An injection moulding company needs a small pneumatic two-jaw gripper with serrated jaws. It sits on a take-out robot, reaches into the open mould, seizes the sprue and carries the shot to the conveyor. If a sprue stays behind, the next closing can damage the mould, so the gripper must report that a sprue is held and stay silent when it has closed on nothing.

The robots run day and night. The company's own fitters do the repairs at a bench with hand tools, and want to renew worn or broken pieces singly. The work area is guarded, so a sprue may fall if the air fails.

The maker has turning, milling, sheet metal and assembly shops, with suppliers for castings, mouldings, sintered parts, grinding, heat treatment, coatings, springs and standard components.

| Need | Target or limit |
|---|---|
| Yearly volume | 500 |
| Mounting | Ø20 h9 shank, 40 mm long, in the arm's clamp |
| Air | one switched line, 6 bar at most, dry; G1/8 fitting in the shank's end |
| Signal | 24 V DC, PNP, three-pole M8 plug |
| Sprues | Ø3 to 12 mm, held and reported anywhere in the outer 15 mm of the jaws |
| Opening at the tips | at least 18 mm |
| Grip at 6 bar | 60 N per jaw, 18 mm back from the tips |
| Payload | 0.9 kg, accelerated at up to 10 m/s² |
| Length with shank | at most 130 mm |
| Width in the opening direction, jaws open or shut | at most 50 mm |
| Depth across it, without the free lead and plug | at most 35 mm |
| Mass without the lead | at most 200 g |
| Surroundings | up to 60 °C, plastic dust |
| Life between overhauls | 2 million grips |

## Design

**Getting the grip out of a 20 mm shank**

The payload sets a modest load. Lifting 0.9 kg at 10 m/s² takes 0.9 × 19.8 = 18 N. With 60 N on each jaw and parallel faces, the teeth need a friction coefficient of 18/120 = 0.15. The harder demand is producing those 60 N from 6 bar in a slim tool that opens 18 mm.

Parallel sliding jaws would keep the faces square. But 60 N acting 30 mm ahead of a guide 12 mm long puts 150 N on each end of that guide. At a friction coefficient of 0.15 that costs 45 N per jaw, in plastic dust. I choose two levers on pins instead, 7.75 mm either side of the axis and 42.8 mm below the tips. The specified grip point then lies 25 mm above the pivots.

The shank has to be there anyway, so it becomes the cylinder. A 16 mm bore leaves a 2 mm wall and gives 0.6 × 201 = 120 N. One air line can only push one way: air closes the jaws and a spring opens them.

The piston carries a wedge that spreads the tails of the levers. With flanks at 30° to the axis, each roller is pressed with 120/(2 sin 30°) = 120 N. On a 12 mm sprue that force acts 15.8 mm from the pivot and gives 1.90 N·m. The opening spring takes 0.24 N·m, which leaves 66 N at the grip point. On a 3 mm sprue the same sum gives 69 N. The alternatives lose:

- A 14 mm bore gives 92 N of thrust and 49 N of grip.
- A 45° wedge gives 34 N of grip.
- A 20° wedge grips harder than needed, but its stroke grows from 8.25 to about 13 mm.
- A plain sliding nose in place of each roller, at a friction coefficient of 0.12, would be pressed with only 99 N. Grip falls below 55 N.

So each tail is a fork holding a 624 ball bearing, 13 mm in diameter and 5 mm wide, on a pressed 4 mm dowel. The wedge is case-hardened 16MnCr5 with ground flat flanks. The roller meets it on a line, at about 0.4 GPa.

The jaws swing from 12.5° open to 2° past parallel. Open, the tips stand 21.8 mm apart. Fifteen millimetres further in, the gap is still 15.3 mm, so a 12 mm sprue enters. Closed on it at the grip point, each jaw still stands 9° open and pushes the sprue outwards, so there the teeth need 0.15 + tan 9° = 0.31.

The opening spring lies between the jaws above the pivots. It has 0.9 mm wire, 10 active coils and a rate of 1.6 N/mm. It presses 19.4 N open and 28.5 N shut, and through the rollers it also sends the piston home.

A 3 mm dowel crosses the head through a slot in the wedge. It ends the stroke, keeps the blade square to the rollers and takes the side load if one jaw is blocked.

**Telling a thin sprue from none**

A switch on the piston is the usual answer, but here the arm's clamp covers the cylinder. A 3 mm sprue at the tips would also change the piston's end position by only about 1.2 mm, less whatever the teeth sink in. I put the sensing where the sprue is.

One jaw carries a floating toothed plate. Hooks at both ends of its rib rest behind two cross pins, and a 4 N spring holds it out. It can go in by 1 mm, squarely or one end first, and then bottoms on the jaw, so no grip force reaches the sensor. A plate hinged at one end would be simpler, but a sprue near the hinge would hardly move it.

The sensor is a flush inductive switch, 4 mm in diameter, with a range of 1 mm. It looks at the plate's middle from 1.3 mm at rest and 0.3 mm with the plate home. A sprue at the very tip moves the target by 0.52 mm, and 0.3 mm is enough.

The piston's stop is placed so that the tips only just meet when the jaws close empty. The tip of the plate would have to be pushed in by nearly 0.6 mm before a false signal came, and that is the tolerance I have at the tips for the stop, pins and rollers together. At the stop it is only 0.24 mm of stroke, as the tips close by 2.5 mm for each millimetre there.

**Making five hundred, and mending them**

At this volume moulds and dies aren't worth making, so every piece of my own except the springs is cut from bar.

- The body is 6061-T6, turned, reamed, milled and anodised. A steel one would weigh nearly three times as much.
- The jaws and the plate are milled from C45 flat and zinc plated, with hardened teeth on the two gripping faces. Both jaws are hollowed between the fork and the spring pocket to save weight.
- The pivot pins are hardened and ground 42CrMo4. Each carries about 200 N, and its shorter bearing, 2.2 mm in the rear cheek, sees 10 MPa.
- The piston is acetal, 15.8 mm in diameter. At 60 °C it grows into about 0.055 mm of its 0.2 mm clearance.

I buy the seal, bearings, dowels, spring pins, screws and sensor.

The lead leaves the sensor sideways through a groove in the jaw, bows freely to a P-clip on the rear flat of the head and runs on to the M8 plug. An M3 screw on the back of the sensing jaw is there for a bracket or clip.

Assembly starts with the wedge pushed into the piston by hand and the seal fitted. The piston goes in from the jaw end, through a 17 mm relief and a 15° cone that spare the seal's lip, and the stop dowel shuts it in. The plain jaw and its pin follow, then the spring, then the sensing jaw. Then the sensor is slid in until it switches with the plate pressed in by 0.3 mm, and a nylon-tipped screw clamps it.

For repair, the pivot pins unscrew with a 2.5 mm key and the sensor's screw with a 1.5 mm key. The stop dowel stands 4 mm out of the rear flat, so pliers can grip it, but they won't draw it. It is 0.02 mm oversize in 7 mm of aluminium, which squeezes it with at least 160 MPa, where the aluminium starts to yield. At a friction coefficient of 0.1 it then holds with π × 3 × 7 × 160 × 0.1 = 1,060 N. So its hole runs on through the front cheek, 2.8 mm wide, and a 2.5 mm punch drives the dowel out. At that force the punch bears 1,060/4.9 = 216 MPa, which is little for hardened steel.

The wedge then lifts out of the piston. Its spigot is a plain push fit with 0.03 mm of play, as air and spring only ever press the two together; barbs would make them a pair. With the air fitting unscrewed, an 8 mm rod through the port pushes the piston out. A new wedge, piston or seal does mean taking both jaws out first.

**Against the brief**

- Yearly volume: met, as no piece of mine needs a mould or die.
- Shank, 20 mm h9 and 40 mm long, G1/8 port, 24 V PNP signal and M8 plug: met.
- Silence after closing on nothing: to be tested, against the 0.6 mm worked out above. Before release the tolerances have to be added up against it, together with the sensor's drift in the heat.
- Opening: met, 21.8 mm.
- Sprues of 3 to 12 mm in the outer 15 mm: closing on them and reporting them is met by geometry; holding them is to be tested with the payload. On a 3 mm sprue, 15 mm back from the tips, the jaws can still close by 0.9 mm before the stop. Nearer the head that margin shrinks.
- Grip of 60 N: to be tested. The sum leaves only 6 N for seal and pivot friction on the thickest sprue. If they take more, the wedge needs a slimmer angle and a longer stroke.
- Payload: to be tested. At the very tips the grip falls to 35 N, and the teeth then need a coefficient of 0.25 between parallel faces, and nearly 0.4 on a 12 mm sprue, where the faces stand open. If they slip, the teeth or the wedge's angle must change.
- Length: met, 114.5 mm at most. Width: met, 44 mm over the side screw with the jaws open. Depth: met, 31 mm over the clip's screw.
- Mass: met on estimate, 149 g with the plug. Even if the finished steel pieces bring it to about 165 g, it holds.
- 60 °C: met for the piston's clearance; seal and sensor are to be tested warm, and so is the sensor's clamping, as its nylon tip creeps. The bore is open to the slot above it, so wear in plastic dust is to be tested too. Dust could also jam the plate inwards and feign a sprue, so the robot's program has to check that the signal drops when the jaws open.
- Two million grips: to be tested. The opening spring's shear stress swings by about 265 MPa (9 N × 8 × 7.1/(π × 0.9³) × 1.18), and its tilting seats may raise that to 360 MPa. Shut, the stress peaks at about 835 MPa even without the tilt. The wire's fatigue strength at that level has to be worked out first, and the spring redrawn if it falls short. The lead's bow flexes at every grip too.
- Renewing pieces singly with hand tools: met, with a punch for the stop dowel, roller dowels and spring pins, and a rod for the piston. The wear of the wedge's spigot in the piston has to be tested, and so has how many refits of the stop dowel the aluminium stands.

Two weak spots stay open until the buyer has said whether sprues can lie deeper in the jaws than specified and whether a jaw can be knocked in the mould. A sprue that presses only the heel of the plate, outside the specified zone, moves the target by 0.39 mm, which is barely enough; if sprues can lie there, the sensor must sit nearer the heel. And only the spring holds the jaws open, so a knock can swing one inwards; if that can happen there, the opening spring must be stronger, which costs grip.

design.py (build123d, millimetres) builds the pieces and their assembly, and ends with product, the parts list, where each made piece names the folder of its shop programs. Its other words: bodies: what moves as one, the first standing still; joins: how the copies of a body hold; joints: a tree, each at 0 in the pose drawn; flexible: thin and springy; stops: copies that meet at the end of a range; couples: gears, screws, belts and cables; followers: pushed along until they touch; springs: their two ends; cables: drawn only; order: each copy with the way it comes from, and how far; show: about six seconds of the product at work; stands: false if it is held, hung or bolted down; mounted: what a wall, door or bench holds; part_of: the larger machine; yearly: how many are made in a year; spec: the ratings, loads, sizes and flows of such a product; turn: leaves its place by turning; drives: what moves each axis; tools: tool points with their payload.

FILE: design.py
"""Pneumatic sprue gripper, size 20-16, with a sensing jaw: air closes it, a spring opens it."""
import math

from build123d import *


# ---- Body
SHANK_D, SHANK_L, SHANK_CHAMFER = 20, 40, 0.5  # h9 once anodised: fits the 20 mm clamps of end-of-arm tooling
HEAD_AF, HEAD_D, HEAD_TOP = 26, 34, 88  # across the flats, across the corners
DOME_R, DOME_Z, SHOULDER_R = 15, 74.7, 4
SLOT_W, SLOT_Z, SLOT_CHAMFER = 13, 43.3, 0.3
BORE_D, BORE_FLOOR = 16, 11  # reamed H7
BORE_DRILL, REAM_SHORT = 15.7, 0.5  # a reamer stops short of the floor
RELIEF_D = 17  # the seal passes the slot untouched
LEAD_IN = 15  # degrees: the cone over which it enters the bore
PORT_D, PORT_PITCH, PORT_CHAMFER = 9.728, 0.907, 0.5  # G1/8 air port to ISO 228
PIVOT_X, PIVOT_Z = 7.75, 71
PIVOT_D, PIVOT_MOUTH = 5, 6
PIVOT_DRILL, PIVOT_SEAT = 4.8, 9.6  # the pin's journal bears 2.2 in the rear cheek, at 10 MPa, and its shoulder seats there
STOP_Z, STOP_D, STOP_L = 45, 3, 28  # a dowel through the wedge's slot ends the stroke; a punch drives it out from the front flat
STOP_HOLE_D, STOP_DRILL, STOP_END_Y, STOP_REAM_Y = 2.98, 2.8, -11, -11.5  # drilled through, for a 2.5 punch, and reamed from the rear for a press fit in both cheeks
M3, M3_PITCH = 3, 0.5
TAP_DRILL, TAP_SPARE = 2.5, 0.8  # drilled on under the tap's tip

# ---- Pivot pin
PIN_PLAY, PIN_CHAMFER, PIN_SUNK = 0.03, 0.3, 0.3
PIN_L = 26  # the thread's chamfer stands out of the rear flat
PIN_NOSE_D, PIN_NOSE_L = 4.4, 0.6  # with its chamfer it leads the pin in and clears the reamer's lead
PIN_NECK_D, PIN_NECK_L = 2.3, 1  # thread relief
PIN_SOCKET_AF, PIN_SOCKET_L = 2.5, 2.2
PIN_PILOT_D, PIN_PILOT_L = 2.55, 2.7  # chip room under the socket
DRILL_POINT = 140

# ---- Both jaws: x is u, outward from the pivot, and z is v, towards the tip
OPEN = 12.5  # degrees from parallel, without air
JAW_W, JAW_TIP, JAW_CHAMFER, JAW_CORNER = 12.8, 42.8, 0.3, 0.5
JAW_BOSS_U = -4.1  # inner face beside the pivot
TAIL_BACK_V, TAIL_V = -19.7, -21.7
TAIL_INSIDE = [(5, TAIL_V, 4), (-1.8, TAIL_V, 3), (2.2, -7.5, 5), (JAW_BOSS_U, -2.7, 4)]  # u, v, radius
FORK_W, FORK_V, FORK_LEAD = 5.1, -10, 0.3  # holds the roller by its inner ring
RELIEF_W, RELIEF_V, RELIEF_R = 5.7, -16.6, 2.6  # frees the outer ring, and leaves a land round the axle
HOLLOW_W, HOLLOW_FROM, HOLLOW_TO, HOLLOW_WALL = 7, -13, 5.5, 1.6  # lightens the jaw from its inner side
AXLE_U, AXLE_V, AXLE_D, AXLE_L = 3.1, -17.8, 4, 12  # the roller's axle
AXLE_HOLE_D = 3.97  # reamed under size for the h6 dowel, on which the roller is a push fit
HOLE_CHAMFER = 0.3
SEAT_V, SEAT_D, SEAT_U, SEAT_CHAMFER = 11.4, 9, 1.5, 0.4  # pocket of the opening spring
KNURL_PITCH, KNURL_DEPTH, KNURL_V = 2.2, 0.65, 41.8  # diamond knurl of 90 degree grooves; a row of points lies at KNURL_V

# ---- Plain jaw
FACE_U, FACE_END_V, FACE_RAMP_V = -5, 14, 11.5
BACK_TIP_U, BACK_TAPER = -2.2, 10
CUP_V, CUP_PITCH, CUP_COUNT = 19.9, 9, 3
CUP_HOLE_D, CUP_D = 6.5, 12.2
DRAIN_D = 4  # through the floor of the spring pocket

# ---- Sensing jaw
HOLDER_BACK_U, HOLDER_R = 7.9, 3.5
CHANNEL_W, CHANNEL_U = 8, 3.6
CHANNEL_END_V, CHANNEL_R = 17, 2.2
CROSS_U, UPPER_V, LOWER_V = -0.8, 40.2, 18.7
CROSS_D, CROSS_L, CROSS_MOUTH = 3, 12, 4
SCREW_V, SCREW_L, SCREW_U = 17.5, 10, 14.3  # the side screw takes a bracket or clip on the jaw's back; it is delivered run in this far
SCREW_TAP_L = 4.5
SENSOR_V, SENSOR_BORE = 31, 4.05  # the window in the back, behind the plate's middle
BOSS_U, BOSS_L = 0, 6  # the channel's floor rises round the sensor's middle
SET_U = 2.3  # the set screw, from the rear face: its nylon tip bears 4.9 behind the sensor's face
WAY_W, WAY_U, WAY_SLANT = 2.5, 4.6, 45  # groove for the sensor's boot, down the back to the rear face
TRIP_V, TRIP_SEAT_D, TRIP_JAW_U, TRIP_PLATE_U = 25, 4.5, 4.4, -4.9  # pockets of the plate spring

# ---- Sensing plate, in the sensing jaw's coordinates. It floats: a hook at each end of its rib rests behind a cross pin, and either end can go in.
PLATE_FACE_U, PLATE_BACK_U, PLATE_END_V = -7.5, -5.1, 16.4
PLATE_CORNER, PLATE_CHAMFER = 0.8, 0.4
PLATE_HEEL = 0.8  # chamfer under the lowest teeth
RIB_W, RIB_U = 7.8, 1.9
RIB_WAIST_U, RIB_WAIST_FROM, RIB_WAIST_TO = -3.9, 22.5, 36.4  # its flat floor is the sensor's target
MOUTH_U, MOUTH_R = -4, 1.6
CROSS_PLAY = 0.25  # between each pin and the rib: room for a pin that springs fully open, to 3.5
HOOK_END_V, HOOK_END_R = 17.9, 2  # the lower hook
VENT_D, VENT_V = 1.5, 33.8  # it hangs by this hole in the plating bath

# ---- Sensor. It looks squarely at the target: 1.3 away at rest, 0.3 with the plate home, 0.8 with only its tip in, 0.9 with only its heel.
SENSOR_D, SENSOR_L, SENSOR_GAP = 4, 10, 1.3  # it switches at 1
BOOT_D, BOOT_L, BOOT_Z = 2.3, 8, 8.7  # the lead's bend guard leaves it sideways, so no pull acts along the setting

# ---- Piston and wedge
PISTON_D, PISTON_TOP, PISTON_CHAMFER = 15.8, 33.5, 0.5  # the acetal still runs free at 80 C, with the shank clamped
SKIRT_D, SKIRT_L = 15, 2  # lets the air reach the seal's lips
WAIST_D, WAIST_FROM, WAIST_TO = 12, 8, 17  # holds grease between the two lands
SEAL_ID, SEAL_H, GROOVE_W, SEAL_LIP = 10, 3, 3.5, 0.2  # groove for a 16 x 10 x 3 piston U-cup
WEDGE_ANGLE, WEDGE_D, WEDGE_W, WEDGE_TIP = 30, 13, 6.5, 1.4  # half angle; its flanks are flat, so each roller bears on a line, at 0.4 GPa
GUIDE_W, GUIDE_SPARE = 3.2, 0.5  # its slot on the stop pin keeps it square to the rollers, and takes the side load of one blocked jaw
SPIGOT_D, SPIGOT_L, SPIGOT_PLAY = 6, 13, 0.03  # a push fit: air and spring only ever press wedge and piston together
SPIGOT_DRILL, SPIGOT_HOLE_L = 5.8, 14
SPIGOT_LEAD, SPIGOT_NECK_D, SPIGOT_NECK_L = 0.8, 5.5, 1

# ---- Springs: wire, outer diameter, active coils, free length
# Between its seats' centres the opening spring is 23.4 long and presses 19 N open, 17.7 and 29 N shut. Open, it sends the piston home with 14 N.
# Its shear stress swings by 265 MPa, and by 360 with the tilt of the seats.
OPENER_WIRE, OPENER_D, OPENER_COILS, OPENER_FREE = 0.9, 8, 10, 35.5  # its ends lie in the jaws
OPENER_Z = 82.6
TRIP_WIRE, TRIP_D, TRIP_COILS, TRIP_FREE = 0.5, 4, 7, 11.5  # 4 N on the plate

# ---- Ratings: the thrust of AIR_BAR on the bore, and each jaw's grip at GRIP_V after spring and friction
AIR_BAR, THRUST, GRIP_N, GRIP_V = 6, 120, 60, 25

# ---- Bought parts
ROLLER_D, ROLLER_W, ROLLER_RACE_D = 13, 5, 6.9  # ball bearing 624
WASHER_T, WASHER_U, LOCK_WASHER_U, WASHER_HANG = 0.5, 11, 12.6, 10  # both hang loose on the side screw
SET_L, SET_TIP_D, SET_TIP_OUT, SET_TIP_IN = 4, 1.5, 0.75, 0.8  # set screw M3 with a nylon tip
LEAD_D, LEAD_X = 2, -3  # the sensor's lead, which runs down the rear flat
BOW_Y, BOW_Z = 16, 80  # its bow stands clear of the head's edge
CLIP_Z, CLIP_W, CLIP_T, CLIP_SCREW_X, CLIP_SCREW_L = 56, 7, 0.8, 3.5, 6  # its P-clip
PLUG_D, PLUG_L, PLUG_AT = 9, 33, (LEAD_X, 17, 0)


def sin(degrees):
    return math.sin(math.radians(degrees))


def cos(degrees):
    return math.cos(math.radians(degrees))


def tan(degrees):
    return math.tan(math.radians(degrees))


def drill_point(diameter):
    return diameter / 2 / tan(DRILL_POINT / 2)


def on_jaw(u, v, y=0, angle=OPEN, side=1):
    """Where a point of a jaw lies in the gripper; side is 1 for the sensing jaw and -1 for the plain one."""
    return [side * (PIVOT_X + u * cos(angle) + v * sin(angle)), side * y, PIVOT_Z + v * cos(angle) - u * sin(angle)]


def apex_z(angle):
    """Height at which the wedge's flanks would meet when both rollers lie on them."""
    x, _, z = on_jaw(AXLE_U, AXLE_V, angle=angle)
    return z + (x * cos(WEDGE_ANGLE) - ROLLER_D / 2) / sin(WEDGE_ANGLE)


# ---- Sizes that follow from these
SHUT = -math.degrees(math.asin((2 * PIVOT_X + FACE_U + PLATE_FACE_U) / (2 * JAW_TIP)))  # the piston stops just as the tips would meet, so closing empty leaves the plate out
SWING = OPEN - SHUT
STROKE = apex_z(SHUT) - apex_z(OPEN)
PLATE_TRAVEL = JAW_BOSS_U - PLATE_BACK_U
PLATE_SWING = math.degrees(math.asin(PLATE_TRAVEL / (JAW_TIP - JAW_CORNER - LOWER_V)))  # only its tip goes in
SHOULDER_Z = SHANK_L + (HEAD_D - HEAD_AF) / 2
DOME_TOP_R = HEAD_D / 2 - DOME_R + math.sqrt(DOME_R**2 - (HEAD_TOP - DOME_Z) ** 2)
BORE_TOP = SLOT_Z - (RELIEF_D - BORE_D) / 2 / tan(LEAD_IN)
SEAT_DEPTH = HEAD_AF / 2 + PIVOT_SEAT
PIN_SHOULDER = SEAT_DEPTH - PIN_SUNK
PISTON_L = PISTON_TOP - BORE_FLOOR
WEDGE_APEX_Z = apex_z(OPEN) - PISTON_TOP  # above the wedge's shoulder
FLANK_Z = WEDGE_APEX_Z - WEDGE_D / 2 / tan(WEDGE_ANGLE)
WEDGE_TIP_Z = WEDGE_APEX_Z - WEDGE_TIP / 2 / tan(WEDGE_ANGLE)
GUIDE_FROM = STOP_Z - STOP_D / 2 - PISTON_TOP - STROKE
GUIDE_TO = STOP_Z + STOP_D / 2 - PISTON_TOP + GUIDE_SPARE
CUP_VS = [CUP_V + k * CUP_PITCH for k in range(CUP_COUNT)]
SENSOR_U = RIB_WAIST_U + SENSOR_GAP  # its face
CLIP_LEAD_Y = HEAD_AF / 2 + CLIP_T + LEAD_D / 2
CLIP_TOP_Y = HEAD_AF / 2 + 2 * CLIP_T
OPENER_L = 2 * (PIVOT_X + SEAT_U / cos(OPEN) + (OPENER_Z - OPENER_D / 2 - PIVOT_Z) * tan(OPEN))  # it bows to its tilted seats; drawn straight, as long as its short side
TRIP_L = TRIP_JAW_U - TRIP_PLATE_U

UP = (Align.CENTER, Align.CENTER, Align.MIN)
DOWN = (Align.CENTER, Align.CENTER, Align.MAX)


def front(y):
    """A plane across the pivots, looking out of the front; its coordinates are x and z."""
    return Plane.XZ.offset(-y)


def rear(y):
    """The same, looking out of the rear; its coordinates are -x and z."""
    return Plane((0, y, 0), x_dir=(-1, 0, 0), z_dir=(0, 1, 0))


def inner(u):
    """A plane on a jaw, looking at the other jaw; its coordinates are v and y."""
    return Plane((u, 0, 0), x_dir=(0, 0, 1), z_dir=(-1, 0, 0))


def back(u):
    """A plane on a jaw, looking away from the other jaw; its coordinates are -v and y."""
    return Plane((u, 0, 0), x_dir=(0, 0, -1), z_dir=(1, 0, 0))


def rounded(corners):
    """A face through corners (x, y, radius)."""
    with BuildSketch(mode=Mode.PRIVATE) as outline:
        with BuildLine():
            Polyline([corner[:2] for corner in corners], close=True)
        make_face()
        for x, y, radius in corners:
            if radius:
                fillet(outline.vertices().sort_by_distance((x, y, 0))[0], radius)
    return outline.sketch


def turned(points):
    """The half section through points (radius, z) of a round piece."""
    return Plane.XZ * rounded([(r, z, 0) for r, z in points])


def mouth(diameter, depth=None):
    """A 90 degree countersink, down from the origin."""
    depth = depth or diameter / 2
    return Solid.make_cone(diameter / 2 - depth, diameter / 2, depth, Plane.XY.offset(-depth))


def knurl_offsets(v_from):
    """Where the grooves of one hand cross the jaw's middle line."""
    reach = JAW_W / 2 + KNURL_DEPTH
    first = KNURL_V
    return [first + k * KNURL_PITCH for k in range(math.ceil((v_from - reach - first) / KNURL_PITCH), math.floor((JAW_TIP + reach - first) / KNURL_PITCH) + 1)]


def knurl(face_u, v_from, hand):
    """The V grooves of one hand, at 45 degrees across a gripping face."""
    with BuildPart(mode=Mode.PRIVATE) as grooves:
        with BuildSketch(Plane((face_u, 0, 0), x_dir=(0, -hand, 1), z_dir=(0, 1, hand))) as section:
            for v in knurl_offsets(v_from):
                at, rise = v * cos(45), KNURL_DEPTH + 0.05
                Polygon((at, KNURL_DEPTH), (at - rise, KNURL_DEPTH - rise), (at + rise, KNURL_DEPTH - rise), align=None)
        extrude(section.sketch, amount=JAW_TIP, both=True)
    return grooves.part


def make_body():
    with BuildPart() as body:
        with BuildSketch(Plane.XZ) as section:
            with BuildLine():
                Polyline((HEAD_D / 2, DOME_Z), (HEAD_D / 2, SHOULDER_Z), (HEAD_AF / 2, SHANK_L), (SHANK_D / 2, SHANK_L), (SHANK_D / 2, SHANK_CHAMFER),
                         (SHANK_D / 2 - SHANK_CHAMFER, 0), (PORT_D / 2 + PORT_CHAMFER, 0), (PORT_D / 2, PORT_CHAMFER), (PORT_D / 2, BORE_FLOOR),
                         (BORE_DRILL / 2, BORE_FLOOR), (BORE_DRILL / 2, BORE_FLOOR + REAM_SHORT), (BORE_D / 2, BORE_FLOOR + REAM_SHORT),
                         (BORE_D / 2, BORE_TOP), (RELIEF_D / 2, SLOT_Z), (RELIEF_D / 2, HEAD_TOP), (DOME_TOP_R, HEAD_TOP))
                RadiusArc((DOME_TOP_R, HEAD_TOP), (HEAD_D / 2, DOME_Z), DOME_R)
            make_face()
            fillet(section.vertices().sort_by_distance((HEAD_D / 2, SHOULDER_Z, 0))[0], SHOULDER_R)
        revolve(axis=Axis.Z)
        Box(HEAD_AF, HEAD_AF, HEAD_TOP, align=UP, mode=Mode.INTERSECT)  # four flats
        with BuildSketch(Plane.YZ):  # the jaws' slot
            with Locations((0, HEAD_TOP)):
                SlotOverall(2 * (HEAD_TOP - SLOT_Z), SLOT_W, rotation=90)
        extrude(amount=HEAD_AF, both=True, mode=Mode.SUBTRACT)
        for side in (1, -1):  # its chamfers
            with BuildSketch(Plane.YZ.offset(side * HEAD_AF / 2)):
                with Locations((0, HEAD_TOP)):
                    SlotOverall(2 * (HEAD_TOP - SLOT_Z + SLOT_CHAMFER), SLOT_W + 2 * SLOT_CHAMFER, rotation=90)
            extrude(amount=-side * 2 * SLOT_CHAMFER, taper=45, mode=Mode.SUBTRACT)
        with Locations(front(-HEAD_AF / 2)), Locations((-PIVOT_X, PIVOT_Z), (PIVOT_X, PIVOT_Z)):
            CounterSinkHole(PIVOT_D / 2, PIVOT_MOUTH / 2, SEAT_DEPTH - REAM_SHORT, 90)
            Hole(PIVOT_DRILL / 2, SEAT_DEPTH)
            Hole(M3 / 2)
        with Locations(rear(HEAD_AF / 2)):  # for the stop pin and the clip's screw
            with Locations((0, STOP_Z)):
                CounterSinkHole(STOP_HOLE_D / 2, STOP_D / 2 + HOLE_CHAMFER, HEAD_AF / 2 - STOP_REAM_Y, 90)
                Hole(STOP_DRILL / 2)
            with Locations((-CLIP_SCREW_X, CLIP_Z)):
                CounterSinkHole(M3 / 2, M3 / 2 + HOLE_CHAMFER, HEAD_AF / 2, 90)
    return body.part


def back_u(v):
    """The plain jaw's tapered back."""
    return BACK_TIP_U + (JAW_TIP - v) * tan(BACK_TAPER)


PLAIN_OUTLINE = [(FACE_U, JAW_TIP, JAW_CORNER), (BACK_TIP_U, JAW_TIP, JAW_CORNER), (back_u(TAIL_BACK_V), TAIL_BACK_V, JAW_CORNER), *TAIL_INSIDE,
                 (JAW_BOSS_U, FACE_RAMP_V, 5), (FACE_U, FACE_END_V, JAW_CORNER)]
HOLDER_OUTLINE = [(JAW_BOSS_U, JAW_TIP, JAW_CORNER), (HOLDER_BACK_U, JAW_TIP, HOLDER_R), (HOLDER_BACK_U, TAIL_BACK_V, JAW_CORNER), *TAIL_INSIDE]
PLAIN_FLOOR_U = round(back_u(HOLLOW_TO - HOLLOW_W / 2) - HOLLOW_WALL, 1)
HOLDER_FLOOR_U = HOLDER_BACK_U - HOLLOW_WALL


def lever(outline, floor_u, mouth_u):
    """What both jaws share: the chamfered blank, pivot bore, roller fork, hollow and spring pocket. mouth_u: the jaw's back beside the axle."""
    with BuildPart(mode=Mode.PRIVATE) as jaw:
        extrude(front(0) * rounded(outline), amount=JAW_W / 2, both=True)
        chamfer([edge for face in jaw.faces().filter_by(Axis.Y) for edge in face.edges()], JAW_CHAMFER)
        for plane, way in ((front(-JAW_W / 2), 1), (rear(JAW_W / 2), -1)):
            with Locations(plane):
                CounterSinkHole(PIVOT_D / 2, PIVOT_D / 2 + HOLE_CHAMFER, JAW_W, 90)
                with Locations((way * AXLE_U, AXLE_V)):
                    CounterSinkHole(AXLE_HOLE_D / 2, AXLE_HOLE_D / 2 + HOLE_CHAMFER, JAW_W, 90)
        with Locations((0, 0, FORK_V)):
            Box(JAW_TIP, FORK_W, -TAIL_V, align=DOWN, mode=Mode.SUBTRACT)
        with BuildSketch(inner(0)):  # the relief beside the roller's outer ring
            with Locations(((RELIEF_V + FORK_V) / 2, 0)):
                RectangleRounded(FORK_V - RELIEF_V, RELIEF_W, RELIEF_R)
        extrude(amount=JAW_W, both=True, mode=Mode.SUBTRACT)
        with BuildSketch(Plane.XY.offset(TAIL_V)):  # the roller's lead-in
            apex_u = mouth_u - FORK_W / 2 - FORK_LEAD
            Polygon((apex_u, 0), (apex_u + FORK_W, -FORK_W), (apex_u + FORK_W, FORK_W), align=None)
        extrude(amount=RELIEF_V + RELIEF_R - TAIL_V, mode=Mode.SUBTRACT)
        with BuildSketch(inner(floor_u)):
            with Locations(((HOLLOW_FROM + HOLLOW_TO) / 2, 0)):
                SlotOverall(HOLLOW_TO - HOLLOW_FROM, HOLLOW_W)
        extrude(amount=JAW_W, mode=Mode.SUBTRACT)
        with Locations(inner(FACE_U)), Locations((SEAT_V, 0)):
            CounterSinkHole(SEAT_D / 2, SEAT_D / 2 + SEAT_CHAMFER + JAW_BOSS_U - FACE_U, SEAT_U - FACE_U, 90)
    return jaw.part


def make_plain_jaw():
    with BuildPart() as jaw:
        add(lever(PLAIN_OUTLINE, PLAIN_FLOOR_U, back_u(AXLE_V)))
        with Locations(inner(FACE_U)):
            with Locations([(v, 0) for v in CUP_VS]):
                CounterSinkHole(CUP_HOLE_D / 2, CUP_D / 2, JAW_W, 90)
            with Locations((SEAT_V, 0)):
                Hole(DRAIN_D / 2, JAW_W)
        for hand in (1, -1):
            add(knurl(FACE_U, FACE_RAMP_V, hand), mode=Mode.SUBTRACT)
    return jaw.part


def channel(v_from, v_to):
    """The outline (v, y) of a length of the channel; it is open where it reaches the tip."""
    end_r = CHANNEL_R if v_to < JAW_TIP else 0
    return [(v_from, CHANNEL_W / 2, CHANNEL_R), (v_from, -CHANNEL_W / 2, CHANNEL_R), (v_to, -CHANNEL_W / 2, end_r), (v_to, CHANNEL_W / 2, end_r)]


CHANNEL_LENGTHS = [(CHANNEL_END_V, JAW_TIP, BOSS_U), (CHANNEL_END_V, SENSOR_V - BOSS_L / 2, CHANNEL_U), (SENSOR_V + BOSS_L / 2, JAW_TIP, CHANNEL_U)]  # from, to, floor


def make_sensing_jaw():
    with BuildPart() as jaw:
        add(lever(HOLDER_OUTLINE, HOLDER_FLOOR_U, HOLDER_BACK_U))
        for v_from, v_to, floor_u in CHANNEL_LENGTHS:
            extrude(inner(floor_u) * rounded(channel(v_from, v_to)), amount=JAW_W, dir=(-1, 0, 0), mode=Mode.SUBTRACT)
        with Locations(inner(CHANNEL_U)), Locations((TRIP_V, 0)):
            Hole(TRIP_SEAT_D / 2, TRIP_JAW_U - CHANNEL_U)
        for plane, way in ((front(-JAW_W / 2), 1), (rear(JAW_W / 2), -1)):
            with Locations(plane), Locations((way * CROSS_U, UPPER_V), (way * CROSS_U, LOWER_V)):
                CounterSinkHole(CROSS_D / 2, CROSS_MOUTH / 2, JAW_W, 90)
        with Locations(back(HOLDER_BACK_U)):
            with Locations((-SENSOR_V, 0)):  # the sensor's window
                CounterSinkHole(SENSOR_BORE / 2, SENSOR_BORE / 2 + HOLE_CHAMFER, JAW_W, 90)
            with Locations((-SCREW_V, 0)):  # the side screw's thread
                CounterSinkHole(M3 / 2, M3 / 2 + HOLE_CHAMFER, SCREW_TAP_L, 90)
                Hole(TAP_DRILL / 2, SCREW_TAP_L + TAP_SPARE)
        with BuildSketch(back(WAY_U)):  # the groove for the sensor's boot
            with Locations(Location((-SENSOR_V, 0), WAY_SLANT)):
                Rectangle(JAW_W, WAY_W, align=(Align.MIN, Align.CENTER))
        extrude(amount=JAW_W, mode=Mode.SUBTRACT)
        with Locations(rear(JAW_W / 2)), Locations((-SET_U, SENSOR_V)):  # the set screw's thread
            CounterSinkHole(M3 / 2, M3 / 2 + HOLE_CHAMFER, JAW_W / 2, 90)
    return jaw.part


HOOK_U = CROSS_U + CROSS_D / 2
MOUTH_V = UPPER_V - CROSS_D / 2 - CROSS_PLAY
NOTCH_V = LOWER_V + CROSS_D / 2 + CROSS_PLAY
RIB_OUTLINE = [(HOOK_END_V, -RIB_W / 2, HOOK_END_R), (JAW_TIP, -RIB_W / 2, 0), (JAW_TIP, RIB_W / 2, 0), (HOOK_END_V, RIB_W / 2, HOOK_END_R)]
PLATE_OUTLINE = [(v, side * y) for side in (1, -1) for v, y in [(PLATE_END_V, JAW_W / 2 - PLATE_CORNER), (PLATE_END_V + PLATE_CORNER, JAW_W / 2),
                                                                (JAW_TIP - PLATE_CORNER, JAW_W / 2), (JAW_TIP, JAW_W / 2 - PLATE_CORNER)][::side]]


def make_sensing_plate():
    with BuildPart() as plate:
        extrude(inner(PLATE_BACK_U) * rounded([(v, y, 0) for v, y in PLATE_OUTLINE]), amount=PLATE_BACK_U - PLATE_FACE_U, dir=(-1, 0, 0))
        for side in (1, -1):  # chamfers along the back
            with Locations(Location((PLATE_BACK_U, side * JAW_W / 2, 0), (0, 0, 45))):
                Box(PLATE_CHAMFER / cos(45), PLATE_CHAMFER / cos(45), JAW_TIP, align=UP, mode=Mode.SUBTRACT)
        extrude(inner(PLATE_BACK_U) * rounded(RIB_OUTLINE), amount=RIB_U - PLATE_BACK_U, dir=(1, 0, 0))
        with BuildSketch(front(0)):
            add(rounded([(RIB_WAIST_U, RIB_WAIST_FROM, 0), (RIB_U, RIB_WAIST_FROM, 0), (RIB_U, RIB_WAIST_TO, 0), (RIB_WAIST_U, RIB_WAIST_TO, 0)]))  # the rib's waist
            add(rounded([(PLATE_BACK_U, PLATE_END_V, 0), (HOOK_U, PLATE_END_V, 0), (HOOK_U, NOTCH_V, MOUTH_R), (PLATE_BACK_U, NOTCH_V, MOUTH_R)]))  # the notch for the lower pin
            add(rounded([(MOUTH_U, MOUTH_V, MOUTH_R), (HOOK_U, MOUTH_V, MOUTH_R), (HOOK_U, JAW_TIP, 0), (MOUTH_U, JAW_TIP, 0)]))  # the mouth for the upper one
            Polygon((PLATE_FACE_U, PLATE_END_V), (PLATE_FACE_U + PLATE_HEEL, PLATE_END_V), (PLATE_FACE_U, PLATE_END_V + PLATE_HEEL), align=None)
        extrude(amount=JAW_W, both=True, mode=Mode.SUBTRACT)
        with Locations(back(RIB_WAIST_U)):
            with Locations((-TRIP_V, 0)):
                Hole(TRIP_SEAT_D / 2, RIB_WAIST_U - TRIP_PLATE_U)
            with Locations((-VENT_V, 0)):
                Hole(VENT_D / 2)
        for hand in (1, -1):
            add(knurl(PLATE_FACE_U, PLATE_END_V, hand), mode=Mode.SUBTRACT)
    return plate.part


def make_pivot_pin():
    """The socket's face lies on z = 0, the thread points to -z."""
    r = (PIVOT_D - PIN_PLAY) / 2
    with BuildPart() as pin:
        revolve(turned([(0, 0), (r - PIN_CHAMFER, 0), (r, -PIN_CHAMFER), (r, PIN_NOSE_L + PIN_CHAMFER - PIN_SHOULDER), (PIN_NOSE_D / 2, PIN_NOSE_L - PIN_SHOULDER),
                        (PIN_NOSE_D / 2, -PIN_SHOULDER), (PIN_NECK_D / 2, -PIN_SHOULDER), (PIN_NECK_D / 2, -PIN_SHOULDER - PIN_NECK_L), (M3 / 2, -PIN_SHOULDER - PIN_NECK_L),
                        (M3 / 2, PIN_CHAMFER - PIN_L), (M3 / 2 - PIN_CHAMFER, -PIN_L), (0, -PIN_L)]), Axis.Z)
        revolve(turned([(0, 0), (PIN_PILOT_D / 2, 0), (PIN_PILOT_D / 2, -PIN_PILOT_L), (0, -PIN_PILOT_L - drill_point(PIN_PILOT_D))]), Axis.Z, mode=Mode.SUBTRACT)
        add(mouth(PIN_SOCKET_AF + 2 * PIN_CHAMFER), mode=Mode.SUBTRACT)
        with BuildSketch():
            RegularPolygon(PIN_SOCKET_AF / 2, 6, major_radius=False)
        extrude(amount=-PIN_SOCKET_L, mode=Mode.SUBTRACT)
    return pin.part


def make_piston():
    r, c, groove_top, floor = PISTON_D / 2, PISTON_CHAMFER, SKIRT_L + GROOVE_W, PISTON_L - SPIGOT_HOLE_L
    with BuildPart() as piston:
        revolve(turned([(0, 0), (SKIRT_D / 2 - c, 0), (SKIRT_D / 2, c), (SKIRT_D / 2, SKIRT_L), (SEAL_ID / 2, SKIRT_L), (SEAL_ID / 2, groove_top), (r, groove_top),
                        (r, WAIST_FROM), (WAIST_D / 2, WAIST_FROM), (WAIST_D / 2, WAIST_TO), (r, WAIST_TO), (r, PISTON_L - c), (r - c, PISTON_L), (SPIGOT_D / 2 + HOLE_CHAMFER, PISTON_L), (SPIGOT_D / 2, PISTON_L - HOLE_CHAMFER),
                        (SPIGOT_D / 2, floor + REAM_SHORT), (SPIGOT_DRILL / 2, floor + REAM_SHORT), (SPIGOT_DRILL / 2, floor), (0, floor - drill_point(SPIGOT_DRILL))]), Axis.Z)
    return piston.part


def make_wedge():
    """Its shoulder lies on z = 0."""
    r = (SPIGOT_D - SPIGOT_PLAY) / 2
    with BuildPart() as wedge:
        revolve(turned([(0, -SPIGOT_L), (r - SPIGOT_LEAD * tan(LEAD_IN), -SPIGOT_L), (r, SPIGOT_LEAD - SPIGOT_L), (r, -SPIGOT_NECK_L), (SPIGOT_NECK_D / 2, -SPIGOT_NECK_L),
                        (SPIGOT_NECK_D / 2, 0), (WEDGE_D / 2, 0), (WEDGE_D / 2, WEDGE_TIP_Z), (0, WEDGE_TIP_Z)]), Axis.Z)
        with BuildSketch(front(0)):  # the blade, with its flanks and slot
            Polygon((-WEDGE_D, -SPIGOT_L), (WEDGE_D, -SPIGOT_L), (WEDGE_D, WEDGE_APEX_Z - WEDGE_D / tan(WEDGE_ANGLE)), (0, WEDGE_APEX_Z),
                    (-WEDGE_D, WEDGE_APEX_Z - WEDGE_D / tan(WEDGE_ANGLE)), align=None)
            with Locations((0, (GUIDE_FROM + GUIDE_TO) / 2)):
                SlotOverall(GUIDE_TO - GUIDE_FROM, GUIDE_W, rotation=90, mode=Mode.SUBTRACT)
        extrude(amount=WEDGE_W / 2, both=True, mode=Mode.INTERSECT)
        chamfer(wedge.faces().sort_by(Axis.Y)[-1].inner_wires()[0].edges(), HOLE_CHAMFER)  # the stop pin's lead-in
    return wedge.part


def ring(bore, outside, height):
    with BuildPart() as tube:
        Cylinder(outside / 2, height, align=UP)
        Hole(bore / 2)
    return tube.part


def make_opening_spring():
    return ring(OPENER_D - 2 * OPENER_WIRE, OPENER_D, OPENER_L)


def make_plate_spring():
    return ring(TRIP_D - 2 * TRIP_WIRE, TRIP_D, TRIP_L)


def make_piston_seal():
    """Its heel lies on z = 0; the lips open to -z and are drawn into the bore and the groove, which squeeze them."""
    a, b, h = SEAL_ID / 2, BORE_D / 2, SEAL_H
    with BuildPart() as seal:
        revolve(turned([(a, 0), (b - 0.2, 0), (b - 0.2, -0.4 * h), (b + SEAL_LIP, -0.85 * h), (b - 0.4, -h), ((a + b) / 2 + 0.2, -0.5 * h), ((a + b) / 2 - 0.2, -0.5 * h),
                        (a + 0.5, -h), (a - SEAL_LIP / 2, -0.85 * h), (a, -0.4 * h)]), Axis.Z)
    return seal.part


def make_roller_inner():
    return ring(AXLE_D, ROLLER_RACE_D, ROLLER_W)


def make_roller_outer():
    with BuildPart() as outer:
        Cylinder(ROLLER_D / 2, ROLLER_W, align=UP)
        chamfer(outer.edges().filter_by(GeomType.CIRCLE), 0.2)
        Hole(ROLLER_RACE_D / 2 + 0.1)
        with Locations((0, 0, 0), (0, 0, ROLLER_W)):  # the seals lie below the faces
            Cylinder(ROLLER_D / 2 - 1, 0.6, mode=Mode.SUBTRACT)
    return outer.part


def dowel(diameter, length):
    with BuildPart() as pin:
        Cylinder(diameter / 2, length, align=UP)
        chamfer(pin.edges().filter_by(GeomType.CIRCLE), 0.3)
    return pin.part


def make_axle():
    return dowel(AXLE_D, AXLE_L)


def make_stop_pin():
    return dowel(STOP_D, STOP_L)


def make_spring_pin():
    wall, slot = 0.6, 0.36
    with BuildPart() as pin:
        Cylinder(CROSS_D / 2, CROSS_L, align=UP)
        chamfer(pin.edges().filter_by(GeomType.CIRCLE), wall / 2)
        Hole(CROSS_D / 2 - wall)
        with Locations((-CROSS_D / 2, 0)):
            Box(CROSS_D, slot, CROSS_L, align=UP, mode=Mode.SUBTRACT)
    return pin.part


def cap_screw(length):
    """M3, to ISO 4762."""
    head_d, head_h, key, key_depth = 5.5, 3, 2.5, 1.65
    with BuildPart() as screw:
        Cylinder(head_d / 2, head_h, align=UP)
        Cylinder(M3 / 2, length, align=DOWN)
        ends = screw.edges().filter_by(GeomType.CIRCLE).sort_by(Axis.Z)
        chamfer([ends[0], ends[-1]], 0.3)
        with BuildSketch(Plane.XY.offset(head_h)):
            RegularPolygon(key / 2, 6, major_radius=False)
        extrude(amount=-key_depth, mode=Mode.SUBTRACT)
    return screw.part


def make_screw():
    return cap_screw(SCREW_L)


def make_clip_screw():
    return cap_screw(CLIP_SCREW_L)


def make_set_screw():
    """The end of its nylon tip lies on z = 0."""
    key, key_depth = 1.5, 1.2
    with BuildPart() as screw:
        with Locations((0, 0, SET_TIP_OUT)):
            Cylinder(M3 / 2, SET_L - SET_TIP_OUT, align=UP)
            chamfer(screw.edges().filter_by(GeomType.CIRCLE), 0.3)
            Cylinder(SET_TIP_D / 2, SET_TIP_IN, align=UP, mode=Mode.SUBTRACT)
        with BuildSketch(Plane.XY.offset(SET_L)):
            RegularPolygon(key / 2, 6, major_radius=False)
        extrude(amount=-key_depth, mode=Mode.SUBTRACT)
    return screw.part


def make_set_screw_tip():
    with BuildPart() as tip:
        Cylinder(SET_TIP_D / 2, SET_TIP_OUT + SET_TIP_IN, align=UP)
        chamfer(tip.edges().sort_by(Axis.Z)[0], 0.1)
    return tip.part


def make_washer():
    return ring(3.2, 7, WASHER_T)


def make_lock_washer():
    bore, outside, thick, height = 3.2, 5.5, 0.45, 0.6
    with BuildPart() as washer:
        revolve(turned([(bore / 2, height - thick), (outside / 2, 0), (outside / 2, thick), (bore / 2, height)]), Axis.Z)
    return washer.part


def make_sensor():
    """Its sensing face lies on z = 0."""
    with BuildPart() as sensor:
        Cylinder(SENSOR_D / 2, SENSOR_L, align=UP)
        chamfer(sensor.edges().filter_by(GeomType.CIRCLE), 0.1)
        with Locations(Location((0, 0, BOOT_Z), (0, 90, 0))):
            Cylinder(BOOT_D / 2, BOOT_L, align=UP)
    return sensor.part


def make_lead_clip():
    """Drawn closed: it lies on z = 0, with the lead along y over the origin and the screw at +x."""
    hole_d, hole_x = 3.2, CLIP_SCREW_X - LEAD_X
    with BuildPart() as clip:
        with BuildSketch(Plane.XZ):
            Rectangle(hole_x + CLIP_W / 2, 2 * CLIP_T, align=(Align.MIN, Align.MIN))  # both legs
            with Locations((0, CLIP_T + LEAD_D / 2)):
                Circle(LEAD_D / 2 + CLIP_T)
                Circle(LEAD_D / 2, mode=Mode.SUBTRACT)
        extrude(amount=CLIP_W / 2, both=True)
        fillet(clip.edges().filter_by(Axis.Z).group_by(Axis.X)[-1], 0.4 * CLIP_W)
        with Locations((hole_x, 0, 2 * CLIP_T)):
            Hole(hole_d / 2)
    return clip.part


def make_plug():
    """M8 x 1, three poles, to IEC 61076-2-104; its mouth lies on z = 0."""
    thread_d, thread_l, nut_l, grip_l, cup_d, pin_circle = 8, 6.5, 11, 24, 5.6, 3.4
    with BuildPart() as plug:
        revolve(turned([(0, thread_l), (cup_d / 2, thread_l), (cup_d / 2, 0), (thread_d / 2, 0), (thread_d / 2, thread_l), (PLUG_D / 2 + 0.3, thread_l), (PLUG_D / 2 + 0.3, nut_l),
                        (PLUG_D / 2, nut_l), (PLUG_D / 2, grip_l), (PLUG_D / 3, grip_l + 1), (LEAD_D / 2 + 0.7, PLUG_L), (0, PLUG_L)]), Axis.Z)
        with Locations((0, 0, thread_l)), PolarLocations(pin_circle / 2, 3, angular_range=270):  # the uneven pins key it
            Cylinder(0.5, thread_l - 1.5, align=DOWN)
    return plug.part


# ---- Places
SENSING = Location((PIVOT_X, 0, PIVOT_Z), (0, OPEN, 0))
PLAIN = Rot(0, 0, 180) * SENSING
JAWS = (PLAIN, SENSING)


def across(u, y, v):
    """On a jaw or on the body, with the piece's z along +y."""
    return Location((u, y, v), (-90, 0, 0))


def outward(u, v, hang=0):
    """On a jaw, with the piece's z along +u."""
    return Location((u, 0, v), (0, 90 - hang, 0))

if __name__ == "__main__":
    pivot_pin, axle, washer, spring_pin = make_pivot_pin(), make_axle(), make_washer(), make_spring_pin()
    roller_inner, roller_outer = make_roller_inner(), make_roller_outer()
    assembly = Compound(children=[
        Location() * make_body(),  # Body-1
        *[Location((x, PIN_SUNK - HEAD_AF / 2, PIVOT_Z), (90, 0, 90)) * pivot_pin for x in (-PIVOT_X, PIVOT_X)],  # Pivot pin
        Pos(0, 0, BORE_FLOOR) * make_piston(),  # Piston-1
        Pos(0, 0, BORE_FLOOR + SKIRT_L + GROOVE_W) * make_piston_seal(),  # Piston seal-1
        Pos(0, 0, PISTON_TOP) * make_wedge(),  # Wedge-1
        across(0, STOP_END_Y, STOP_Z) * make_stop_pin(),  # Stop pin-1
        PLAIN * make_plain_jaw(),  # Plain jaw-1
        SENSING * make_sensing_jaw(),  # Sensing jaw-1
        SENSING * make_sensing_plate(),  # Sensing plate-1
        *[jaw * across(AXLE_U, -AXLE_L / 2, AXLE_V) * axle for jaw in JAWS],  # Roller axle
        *[jaw * across(AXLE_U, -ROLLER_W / 2, AXLE_V) * roller_inner for jaw in JAWS],  # Roller inner ring
        *[jaw * across(AXLE_U, -ROLLER_W / 2, AXLE_V) * roller_outer for jaw in JAWS],  # Roller outer ring
        *[SENSING * across(CROSS_U, -CROSS_L / 2, v) * spring_pin for v in (UPPER_V, LOWER_V)],  # Spring pin
        Location((-OPENER_L / 2, 0, OPENER_Z), (0, 90, 0)) * make_opening_spring(),  # Opening spring-1
        SENSING * outward(TRIP_PLATE_U, TRIP_V) * make_plate_spring(),  # Plate spring-1
        SENSING * outward(SCREW_U, SCREW_V) * make_screw(),  # Clamp screw-1
        SENSING * outward(WASHER_U, SCREW_V, WASHER_HANG) * washer,  # Washer-1
        SENSING * outward(LOCK_WASHER_U, SCREW_V, WASHER_HANG / 2) * make_lock_washer(),  # Lock washer-1
        SENSING * outward(SENSOR_U, SENSOR_V) * Rot(0, 0, WAY_SLANT) * make_sensor(),  # Sensor-1
        SENSING * across(SET_U, SENSOR_D / 2, SENSOR_V) * make_set_screw(),  # Set screw-1
        SENSING * across(SET_U, SENSOR_D / 2, SENSOR_V) * make_set_screw_tip(),  # Set screw tip-1
        across(LEAD_X, HEAD_AF / 2, CLIP_Z) * make_lead_clip(),  # Lead clip-1
        across(CLIP_SCREW_X, CLIP_TOP_Y, CLIP_Z) * washer,  # Washer-2
        across(CLIP_SCREW_X, CLIP_TOP_Y + WASHER_T, CLIP_Z) * make_clip_screw(),  # Clip screw-1
        Location(PLUG_AT) * make_plug(),  # Sensor plug-1
    ])

OUT = [cos(OPEN), 0, -sin(OPEN)]  # +u of the sensing jaw
IN = [-cos(OPEN), 0, sin(OPEN)]
SENSOR = "inductive proximity switch 4 x 10, flush, PNP NO, 10-30 V DC, 100 mA, range 1 mm, hysteresis under 10 %, LED, 3-core side lead with M8 plug"
SET_SCREW = "set screw with nylon tip M3 x 4, socket 1.5"
BOOT_END = on_jaw(SENSOR_U + BOOT_Z, SENSOR_V - BOOT_L * cos(WAY_SLANT), BOOT_L * sin(WAY_SLANT))
BOOT_WAY = [-cos(WAY_SLANT) * sin(OPEN), sin(WAY_SLANT), -cos(WAY_SLANT) * cos(OPEN)]


def roller_steps(n, side):
    """The roller, greased, goes into a fork from the jaw's back; the axle is pressed through behind a loose pilot."""
    return [{"put": [f"Roller inner ring-{n}", f"Roller outer ring-{n}"], "from": [side * OUT[0], 0, OUT[2]], "travel": 20},
            {"put": [f"Roller axle-{n}"], "from": [0, -1, 0], "travel": 20}]


product = {
    "name": "Pneumatic sprue gripper 20-16 with sensing jaw",
    "yearly": 500,
    "pieces": {
        "Body": {"folder": "body", "material": "aluminium 6061-T6", "finish": "#2fa80c anodised aluminium",
                 "threads": [{"male": False, "d": M3, "pitch": M3_PITCH, "from": [x, PIVOT_SEAT, PIVOT_Z], "to": [x, HEAD_AF / 2, PIVOT_Z]} for x in (-PIVOT_X, PIVOT_X)]
                 + [{"male": False, "d": PORT_D, "pitch": PORT_PITCH, "from": [0, 0, 0], "to": [0, 0, BORE_FLOOR]}]},
        "Pivot pin": {"folder": "pivot_pin", "material": "alloy steel 42CrMo4", "finish": "zinc steel",
                      "threads": [{"male": True, "d": M3, "pitch": M3_PITCH, "from": [0, 0, -PIN_SHOULDER - PIN_NECK_L], "to": [0, 0, -PIN_L]}]},
        "Piston": {"folder": "piston", "material": "acetal (POM)", "finish": "black plastic"},
        "Wedge": {"folder": "wedge", "material": "case-hardening steel 16MnCr5", "finish": "blackened steel"},
        "Plain jaw": {"folder": "plain_jaw", "material": "steel C45", "finish": "zinc steel"},
        "Sensing jaw": {"folder": "sensing_jaw", "material": "steel C45", "finish": "zinc steel"},
        "Sensing plate": {"folder": "sensing_plate", "material": "steel C45", "finish": "zinc steel"},
        "Opening spring": {"folder": "opening_spring", "material": "stainless steel 304", "finish": "stainless steel"},
        "Plate spring": {"folder": "plate_spring", "material": "stainless steel 304", "finish": "stainless steel"},
        "Piston seal": {"bought": "pneumatic piston lip seal, low friction, U-cup 16 x 10 x 3, NBR 70, 12 bar", "material": "rubber NBR", "finish": "black rubber", "grams": 0.4},
        "Roller inner ring": {"bought": "BEARING 624"},  # 624-2RS, shut in between the fork's lands; balls and seals not drawn
        "Roller outer ring": {"bought": "BEARING 624"},
        "Roller axle": {"bought": "hardened and ground dowel pin 4 h6 x 12, steel", "material": "hardened steel, 60 HRC", "finish": "ground steel", "grams": 1.18},
        "Stop pin": {"bought": "hardened dowel pin 3 m6 x 28, steel, ISO 8734", "material": "hardened steel, 60 HRC", "finish": "ground steel", "grams": 1.55},
        "Spring pin": {"bought": "slotted spring pin ISO 8752 3 x 12, heavy duty, 6.32 kN", "material": "spring steel", "finish": "zinc steel", "grams": 0.39, "flexible": True},  # 3.4 when free; drawn as its holes squeeze it
        "Clamp screw": {"bought": "socket cap screw M3 x 10, ISO 4762, 8.8, with nylon patch to DIN 267-28", "material": "steel", "finish": "zinc steel", "grams": 0.95,  # the patch keeps it in place
                        "threads": [{"male": True, "d": M3, "pitch": M3_PITCH, "from": [0, 0, 0], "to": [0, 0, -SCREW_L]}]},
        "Washer": {"bought": "ISO7089 M3", "finish": "zinc steel"},
        "Lock washer": {"bought": "conical lock washer M3, 3.2 x 5.5 x 0.45", "material": "spring steel", "finish": "zinc steel", "grams": 0.05},
        "Sensor": {"bought": SENSOR, "material": "stainless steel 304", "finish": "stainless steel", "grams": 0.6},
        "Set screw": {"bought": SET_SCREW, "material": "steel, 45H", "finish": "black steel", "grams": 0.11,
                      "threads": [{"male": True, "d": M3, "pitch": M3_PITCH, "from": [0, 0, SET_TIP_OUT], "to": [0, 0, SET_L]}]},
        "Set screw tip": {"bought": SET_SCREW, "material": "pa66", "finish": "white nylon", "grams": 0.003},
        "Lead clip": {"bought": "nylon P-clip 2 mm, 7 wide, M3, black", "material": "pa6", "finish": "black plastic", "grams": 0.15, "flexible": True},
        "Clip screw": {"bought": "ISO4762 M3x6", "finish": "zinc steel"},
        "Sensor plug": {"bought": "moulded cable plug M8 A, 3 pins, 60 V, 3 A, on the sensor's lead", "material": "TPU", "finish": "black plastic", "grams": 4},
    },
    "bodies": {
        "frame": ["Body-1", "Pivot pin-1", "Pivot pin-2", "Stop pin-1", "Opening spring-1", "Lead clip-1", "Washer-2", "Clip screw-1",
                  "Sensor plug-1"],
        "piston": ["Piston-1", "Piston seal-1", "Wedge-1"],
        "plain jaw": ["Plain jaw-1", "Roller axle-1", "Roller inner ring-1"],
        "sensing jaw": ["Sensing jaw-1", "Roller axle-2", "Roller inner ring-2", "Spring pin-1", "Spring pin-2", "Plate spring-1", "Sensor-1", "Set screw-1", "Set screw tip-1",
                        "Clamp screw-1", "Washer-1", "Lock washer-1"],
        "sensing plate": ["Sensing plate-1"],
        "plain roller": ["Roller outer ring-1"],
        "sensing roller": ["Roller outer ring-2"],
    },
    "joins": [["Roller axle-1", "Plain jaw-1", "press"], ["Roller axle-2", "Sensing jaw-1", "press"],
              ["Spring pin-1", "Sensing jaw-1", "press"], ["Spring pin-2", "Sensing jaw-1", "press"], ["Stop pin-1", "Body-1", "press"]],
    "joints": [
        {"name": "piston", "type": "slide", "on": "frame", "moves": "piston", "at": [0, 0, SHANK_L / 2], "axis": [0, 0, 1], "range": [0, STROKE]},
        {"name": "plain jaw", "type": "hinge", "on": "frame", "moves": "plain jaw", "at": on_jaw(0, 0, side=-1), "axis": [0, 1, 0], "range": [0, SWING]},
        {"name": "sensing jaw", "type": "hinge", "on": "frame", "moves": "sensing jaw", "at": on_jaw(0, 0), "axis": [0, -1, 0], "range": [0, SWING]},
        {"name": "sensing plate", "type": "turn-slide", "on": "sensing jaw", "moves": "sensing plate", "at": on_jaw(CROSS_U, LOWER_V), "axis": OUT, "about": [0, 1, 0],
         "range": {"slide": [0, PLATE_TRAVEL], "turn": [0, PLATE_SWING]}},
        {"name": "plain roller", "type": "hinge", "on": "plain jaw", "moves": "plain roller", "at": on_jaw(AXLE_U, AXLE_V, side=-1), "axis": [0, 1, 0]},
        {"name": "sensing roller", "type": "hinge", "on": "sensing jaw", "moves": "sensing roller", "at": on_jaw(AXLE_U, AXLE_V), "axis": [0, -1, 0]},
    ],
    "followers": [{"joint": "plain jaw", "between": ["Roller outer ring-1", "Wedge-1"], "toward": -1},
                  {"joint": "sensing jaw", "between": ["Roller outer ring-2", "Wedge-1"], "toward": -1}],
    "couples": [{"follows": f"{jaw} roller", "drive": "piston", "between": [f"Roller outer ring-{n}", "Wedge-1"], "friction": True} for n, jaw in ((1, "plain"), (2, "sensing"))],
    "stops": [{"joint": "piston", "at": 0, "between": ["Piston-1", "Body-1"]},
              {"joint": "piston", "at": STROKE, "between": ["Wedge-1", "Stop pin-1"]},
              {"joint": "sensing plate.slide", "at": 0, "between": ["Sensing plate-1", "Spring pin-2"]},
              {"joint": "sensing plate.slide", "at": PLATE_TRAVEL, "between": ["Sensing plate-1", "Sensing jaw-1"]},
              {"joint": "sensing plate.turn", "at": 0, "between": ["Sensing plate-1", "Spring pin-1"]},
              {"joint": "sensing plate.turn", "at": PLATE_SWING, "between": ["Sensing plate-1", "Sensing jaw-1"]}],
    "springs": [{"copy": "Opening spring-1", "from": ["plain jaw", on_jaw(SEAT_U, SEAT_V, side=-1)], "to": ["sensing jaw", on_jaw(SEAT_U, SEAT_V)]},
                {"copy": "Plate spring-1", "from": ["sensing plate", on_jaw(TRIP_PLATE_U, TRIP_V)], "to": ["sensing jaw", on_jaw(TRIP_JAW_U, TRIP_V)]}],
    "drives": [{"joint": "piston", "by": ["Body-1", "Piston-1"], "rated": THRUST, "peak": THRUST, "speed": 250, "brake": False}],
    "tools": [{"on": "Plain jaw-1", "at": on_jaw(FACE_U, GRIP_V, side=-1), "payload_kg": 0.9}],
    # Air: 6 bar from the robot's 3/2 valve into the G1/8 port; the robot's stop circuit works that valve.
    # 24 V DC, 0.1 A, from the robot's I/O through the M8 plug to the sensor: pin 1 brown +24 V, pin 3 blue 0 V, pin 4 black to the input "sprue held".
    # The lead bows freely from its boot in the jaw's groove to the clip on the head, which takes its pull. It is 0.3 m long; drawn short
    "cables": [{"d": LEAD_D, "finish": "black rubber", "through": [
        ["sensing jaw", BOOT_END, BOOT_WAY],
        ["frame", [PIVOT_X, BOW_Y, BOW_Z], [-sin(WAY_SLANT), 0, -cos(WAY_SLANT)]],
        ["frame", [LEAD_X, CLIP_LEAD_Y, CLIP_Z + CLIP_W], [0, 0, -1]],
        ["frame", [LEAD_X, CLIP_LEAD_Y, CLIP_Z - CLIP_W / 2], [0, 0, -1]],
        ["frame", [PLUG_AT[0], PLUG_AT[1], PLUG_L], [0, 0, -1]]]}],
    "order": [
        {"put": ["Body-1"]},
        {"group": "piston", "steps": [{"put": ["Piston-1"]}, {"put": ["Wedge-1"], "from": [0, 0, 1], "travel": 15}, {"put": ["Piston seal-1"], "from": [0, 0, -1], "travel": 10}]},
        {"put": ["@piston"], "from": [0, 0, 1], "travel": 80},  # bore, seal, flanks and slot greased
        {"put": ["Stop pin-1"], "from": [0, 1, 0], "travel": 30},
        {"group": "plain jaw", "steps": [{"put": ["Plain jaw-1"]}, *roller_steps(1, -1)]},
        {"put": ["@plain jaw"], "from": [-1, 0, 0], "travel": 25},
        {"put": ["Pivot pin-1"], "from": [0, -1, 0], "travel": 30},  # both pins: journal greased, medium threadlocker, 0.5 N m
        {"put": ["Opening spring-1"], "from": [1, 0, 0], "travel": 30},
        {"group": "sensing jaw", "steps": [
            {"put": ["Sensing jaw-1"]}, *roller_steps(2, 1),
            {"put": ["Plate spring-1"], "from": IN, "travel": 15},
            {"put": ["Sensing plate-1"], "from": IN, "travel": 15},
            {"put": ["Spring pin-1", "Spring pin-2"], "from": [0, -1, 0], "travel": 20}]},
        {"put": ["@sensing jaw"], "from": [1, 0, 0], "travel": 25},
        {"put": ["Pivot pin-2"], "from": [0, -1, 0], "travel": 30},
        {"put": ["Sensor-1"], "from": OUT, "travel": 15},  # slid in until it switches with the plate pressed in by 0.3
        {"put": ["Set screw-1", "Set screw tip-1"], "from": [0, 1, 0], "travel": 10},  # liquid threadlocker, 0.05 N m: 80 N; the nylon spreads at 160 N
        {"put": ["Sensor plug-1"], "from": [0, 1, 0], "travel": 15},  # comes moulded on the sensor's lead; a step of its own
        {"group": "screw", "steps": [{"put": ["Clamp screw-1"]}, {"put": ["Lock washer-1"], "from": IN, "travel": 15}, {"put": ["Washer-1"], "from": IN, "travel": 15}]},
        {"put": ["@screw"], "from": OUT, "travel": 10},
        {"put": ["Lead clip-1"], "from": [0, 1, 0], "travel": 10},  # opened and laid round the lead first
        {"group": "clip screw", "steps": [{"put": ["Clip screw-1"]}, {"put": ["Washer-2"], "from": [0, -1, 0], "travel": 10}]},
        {"put": ["@clip screw"], "from": [0, 1, 0], "travel": 10},  # medium threadlocker, 0.3 N m
    ],
    "show": [
        {"move": {"piston": STROKE}, "seconds": 1},
        {"move": {"piston": 0}, "seconds": 1},
        {"move": {"piston": 0.75 * STROKE}, "seconds": 0.8},
        {"move": {"sensing plate.slide": PLATE_TRAVEL}, "seconds": 0.5},
        {"move": {"piston": 0, "sensing plate.slide": 0}, "seconds": 0.8},
        {"move": {"piston": 0.85 * STROKE}, "seconds": 0.8},
        {"move": {"sensing plate.turn": PLATE_SWING}, "seconds": 0.5},
        {"move": {"piston": 0, "sensing plate.turn": 0}, "seconds": 0.8},
    ],
    "stands": False,
    "mounted": ["Body-1"],
    "part_of": "end-of-arm tool of a take-out robot",
    "spec": {
        "grams": 149,
        "volts": 24,
        "mates": [["Body-1", "G1/8"]],
        "work": [{"drive": "piston", "by": "fluid", "out": "plain jaw", "travel": 14, "newtons": GRIP_N * GRIP_V, "rated": THRUST}],  # N mm on each jaw
        "flows": [{"of": "air", "bar": AIR_BAR, "in": [0, 0, 1], "out": [0, 0, BORE_FLOOR - 1], "bore": 4}],  # from the port to the piston
        "loads": [{"in": "Body-1", "bar": AIR_BAR},
                  {"on": "Plain jaw-1", "newtons": GRIP_N, "way": [-OUT[0], 0, OUT[2]], "at": on_jaw(FACE_U, GRIP_V, side=-1)},
                  {"on": "Sensing plate-1", "newtons": GRIP_N, "way": OUT, "at": on_jaw(PLATE_FACE_U, GRIP_V)},
                  {"on": "Sensing plate-1", "newtons": GRIP_N, "way": [0, 0, 1], "at": on_jaw(PLATE_FACE_U, GRIP_V)}],  # the pull out of the mould
    },
}
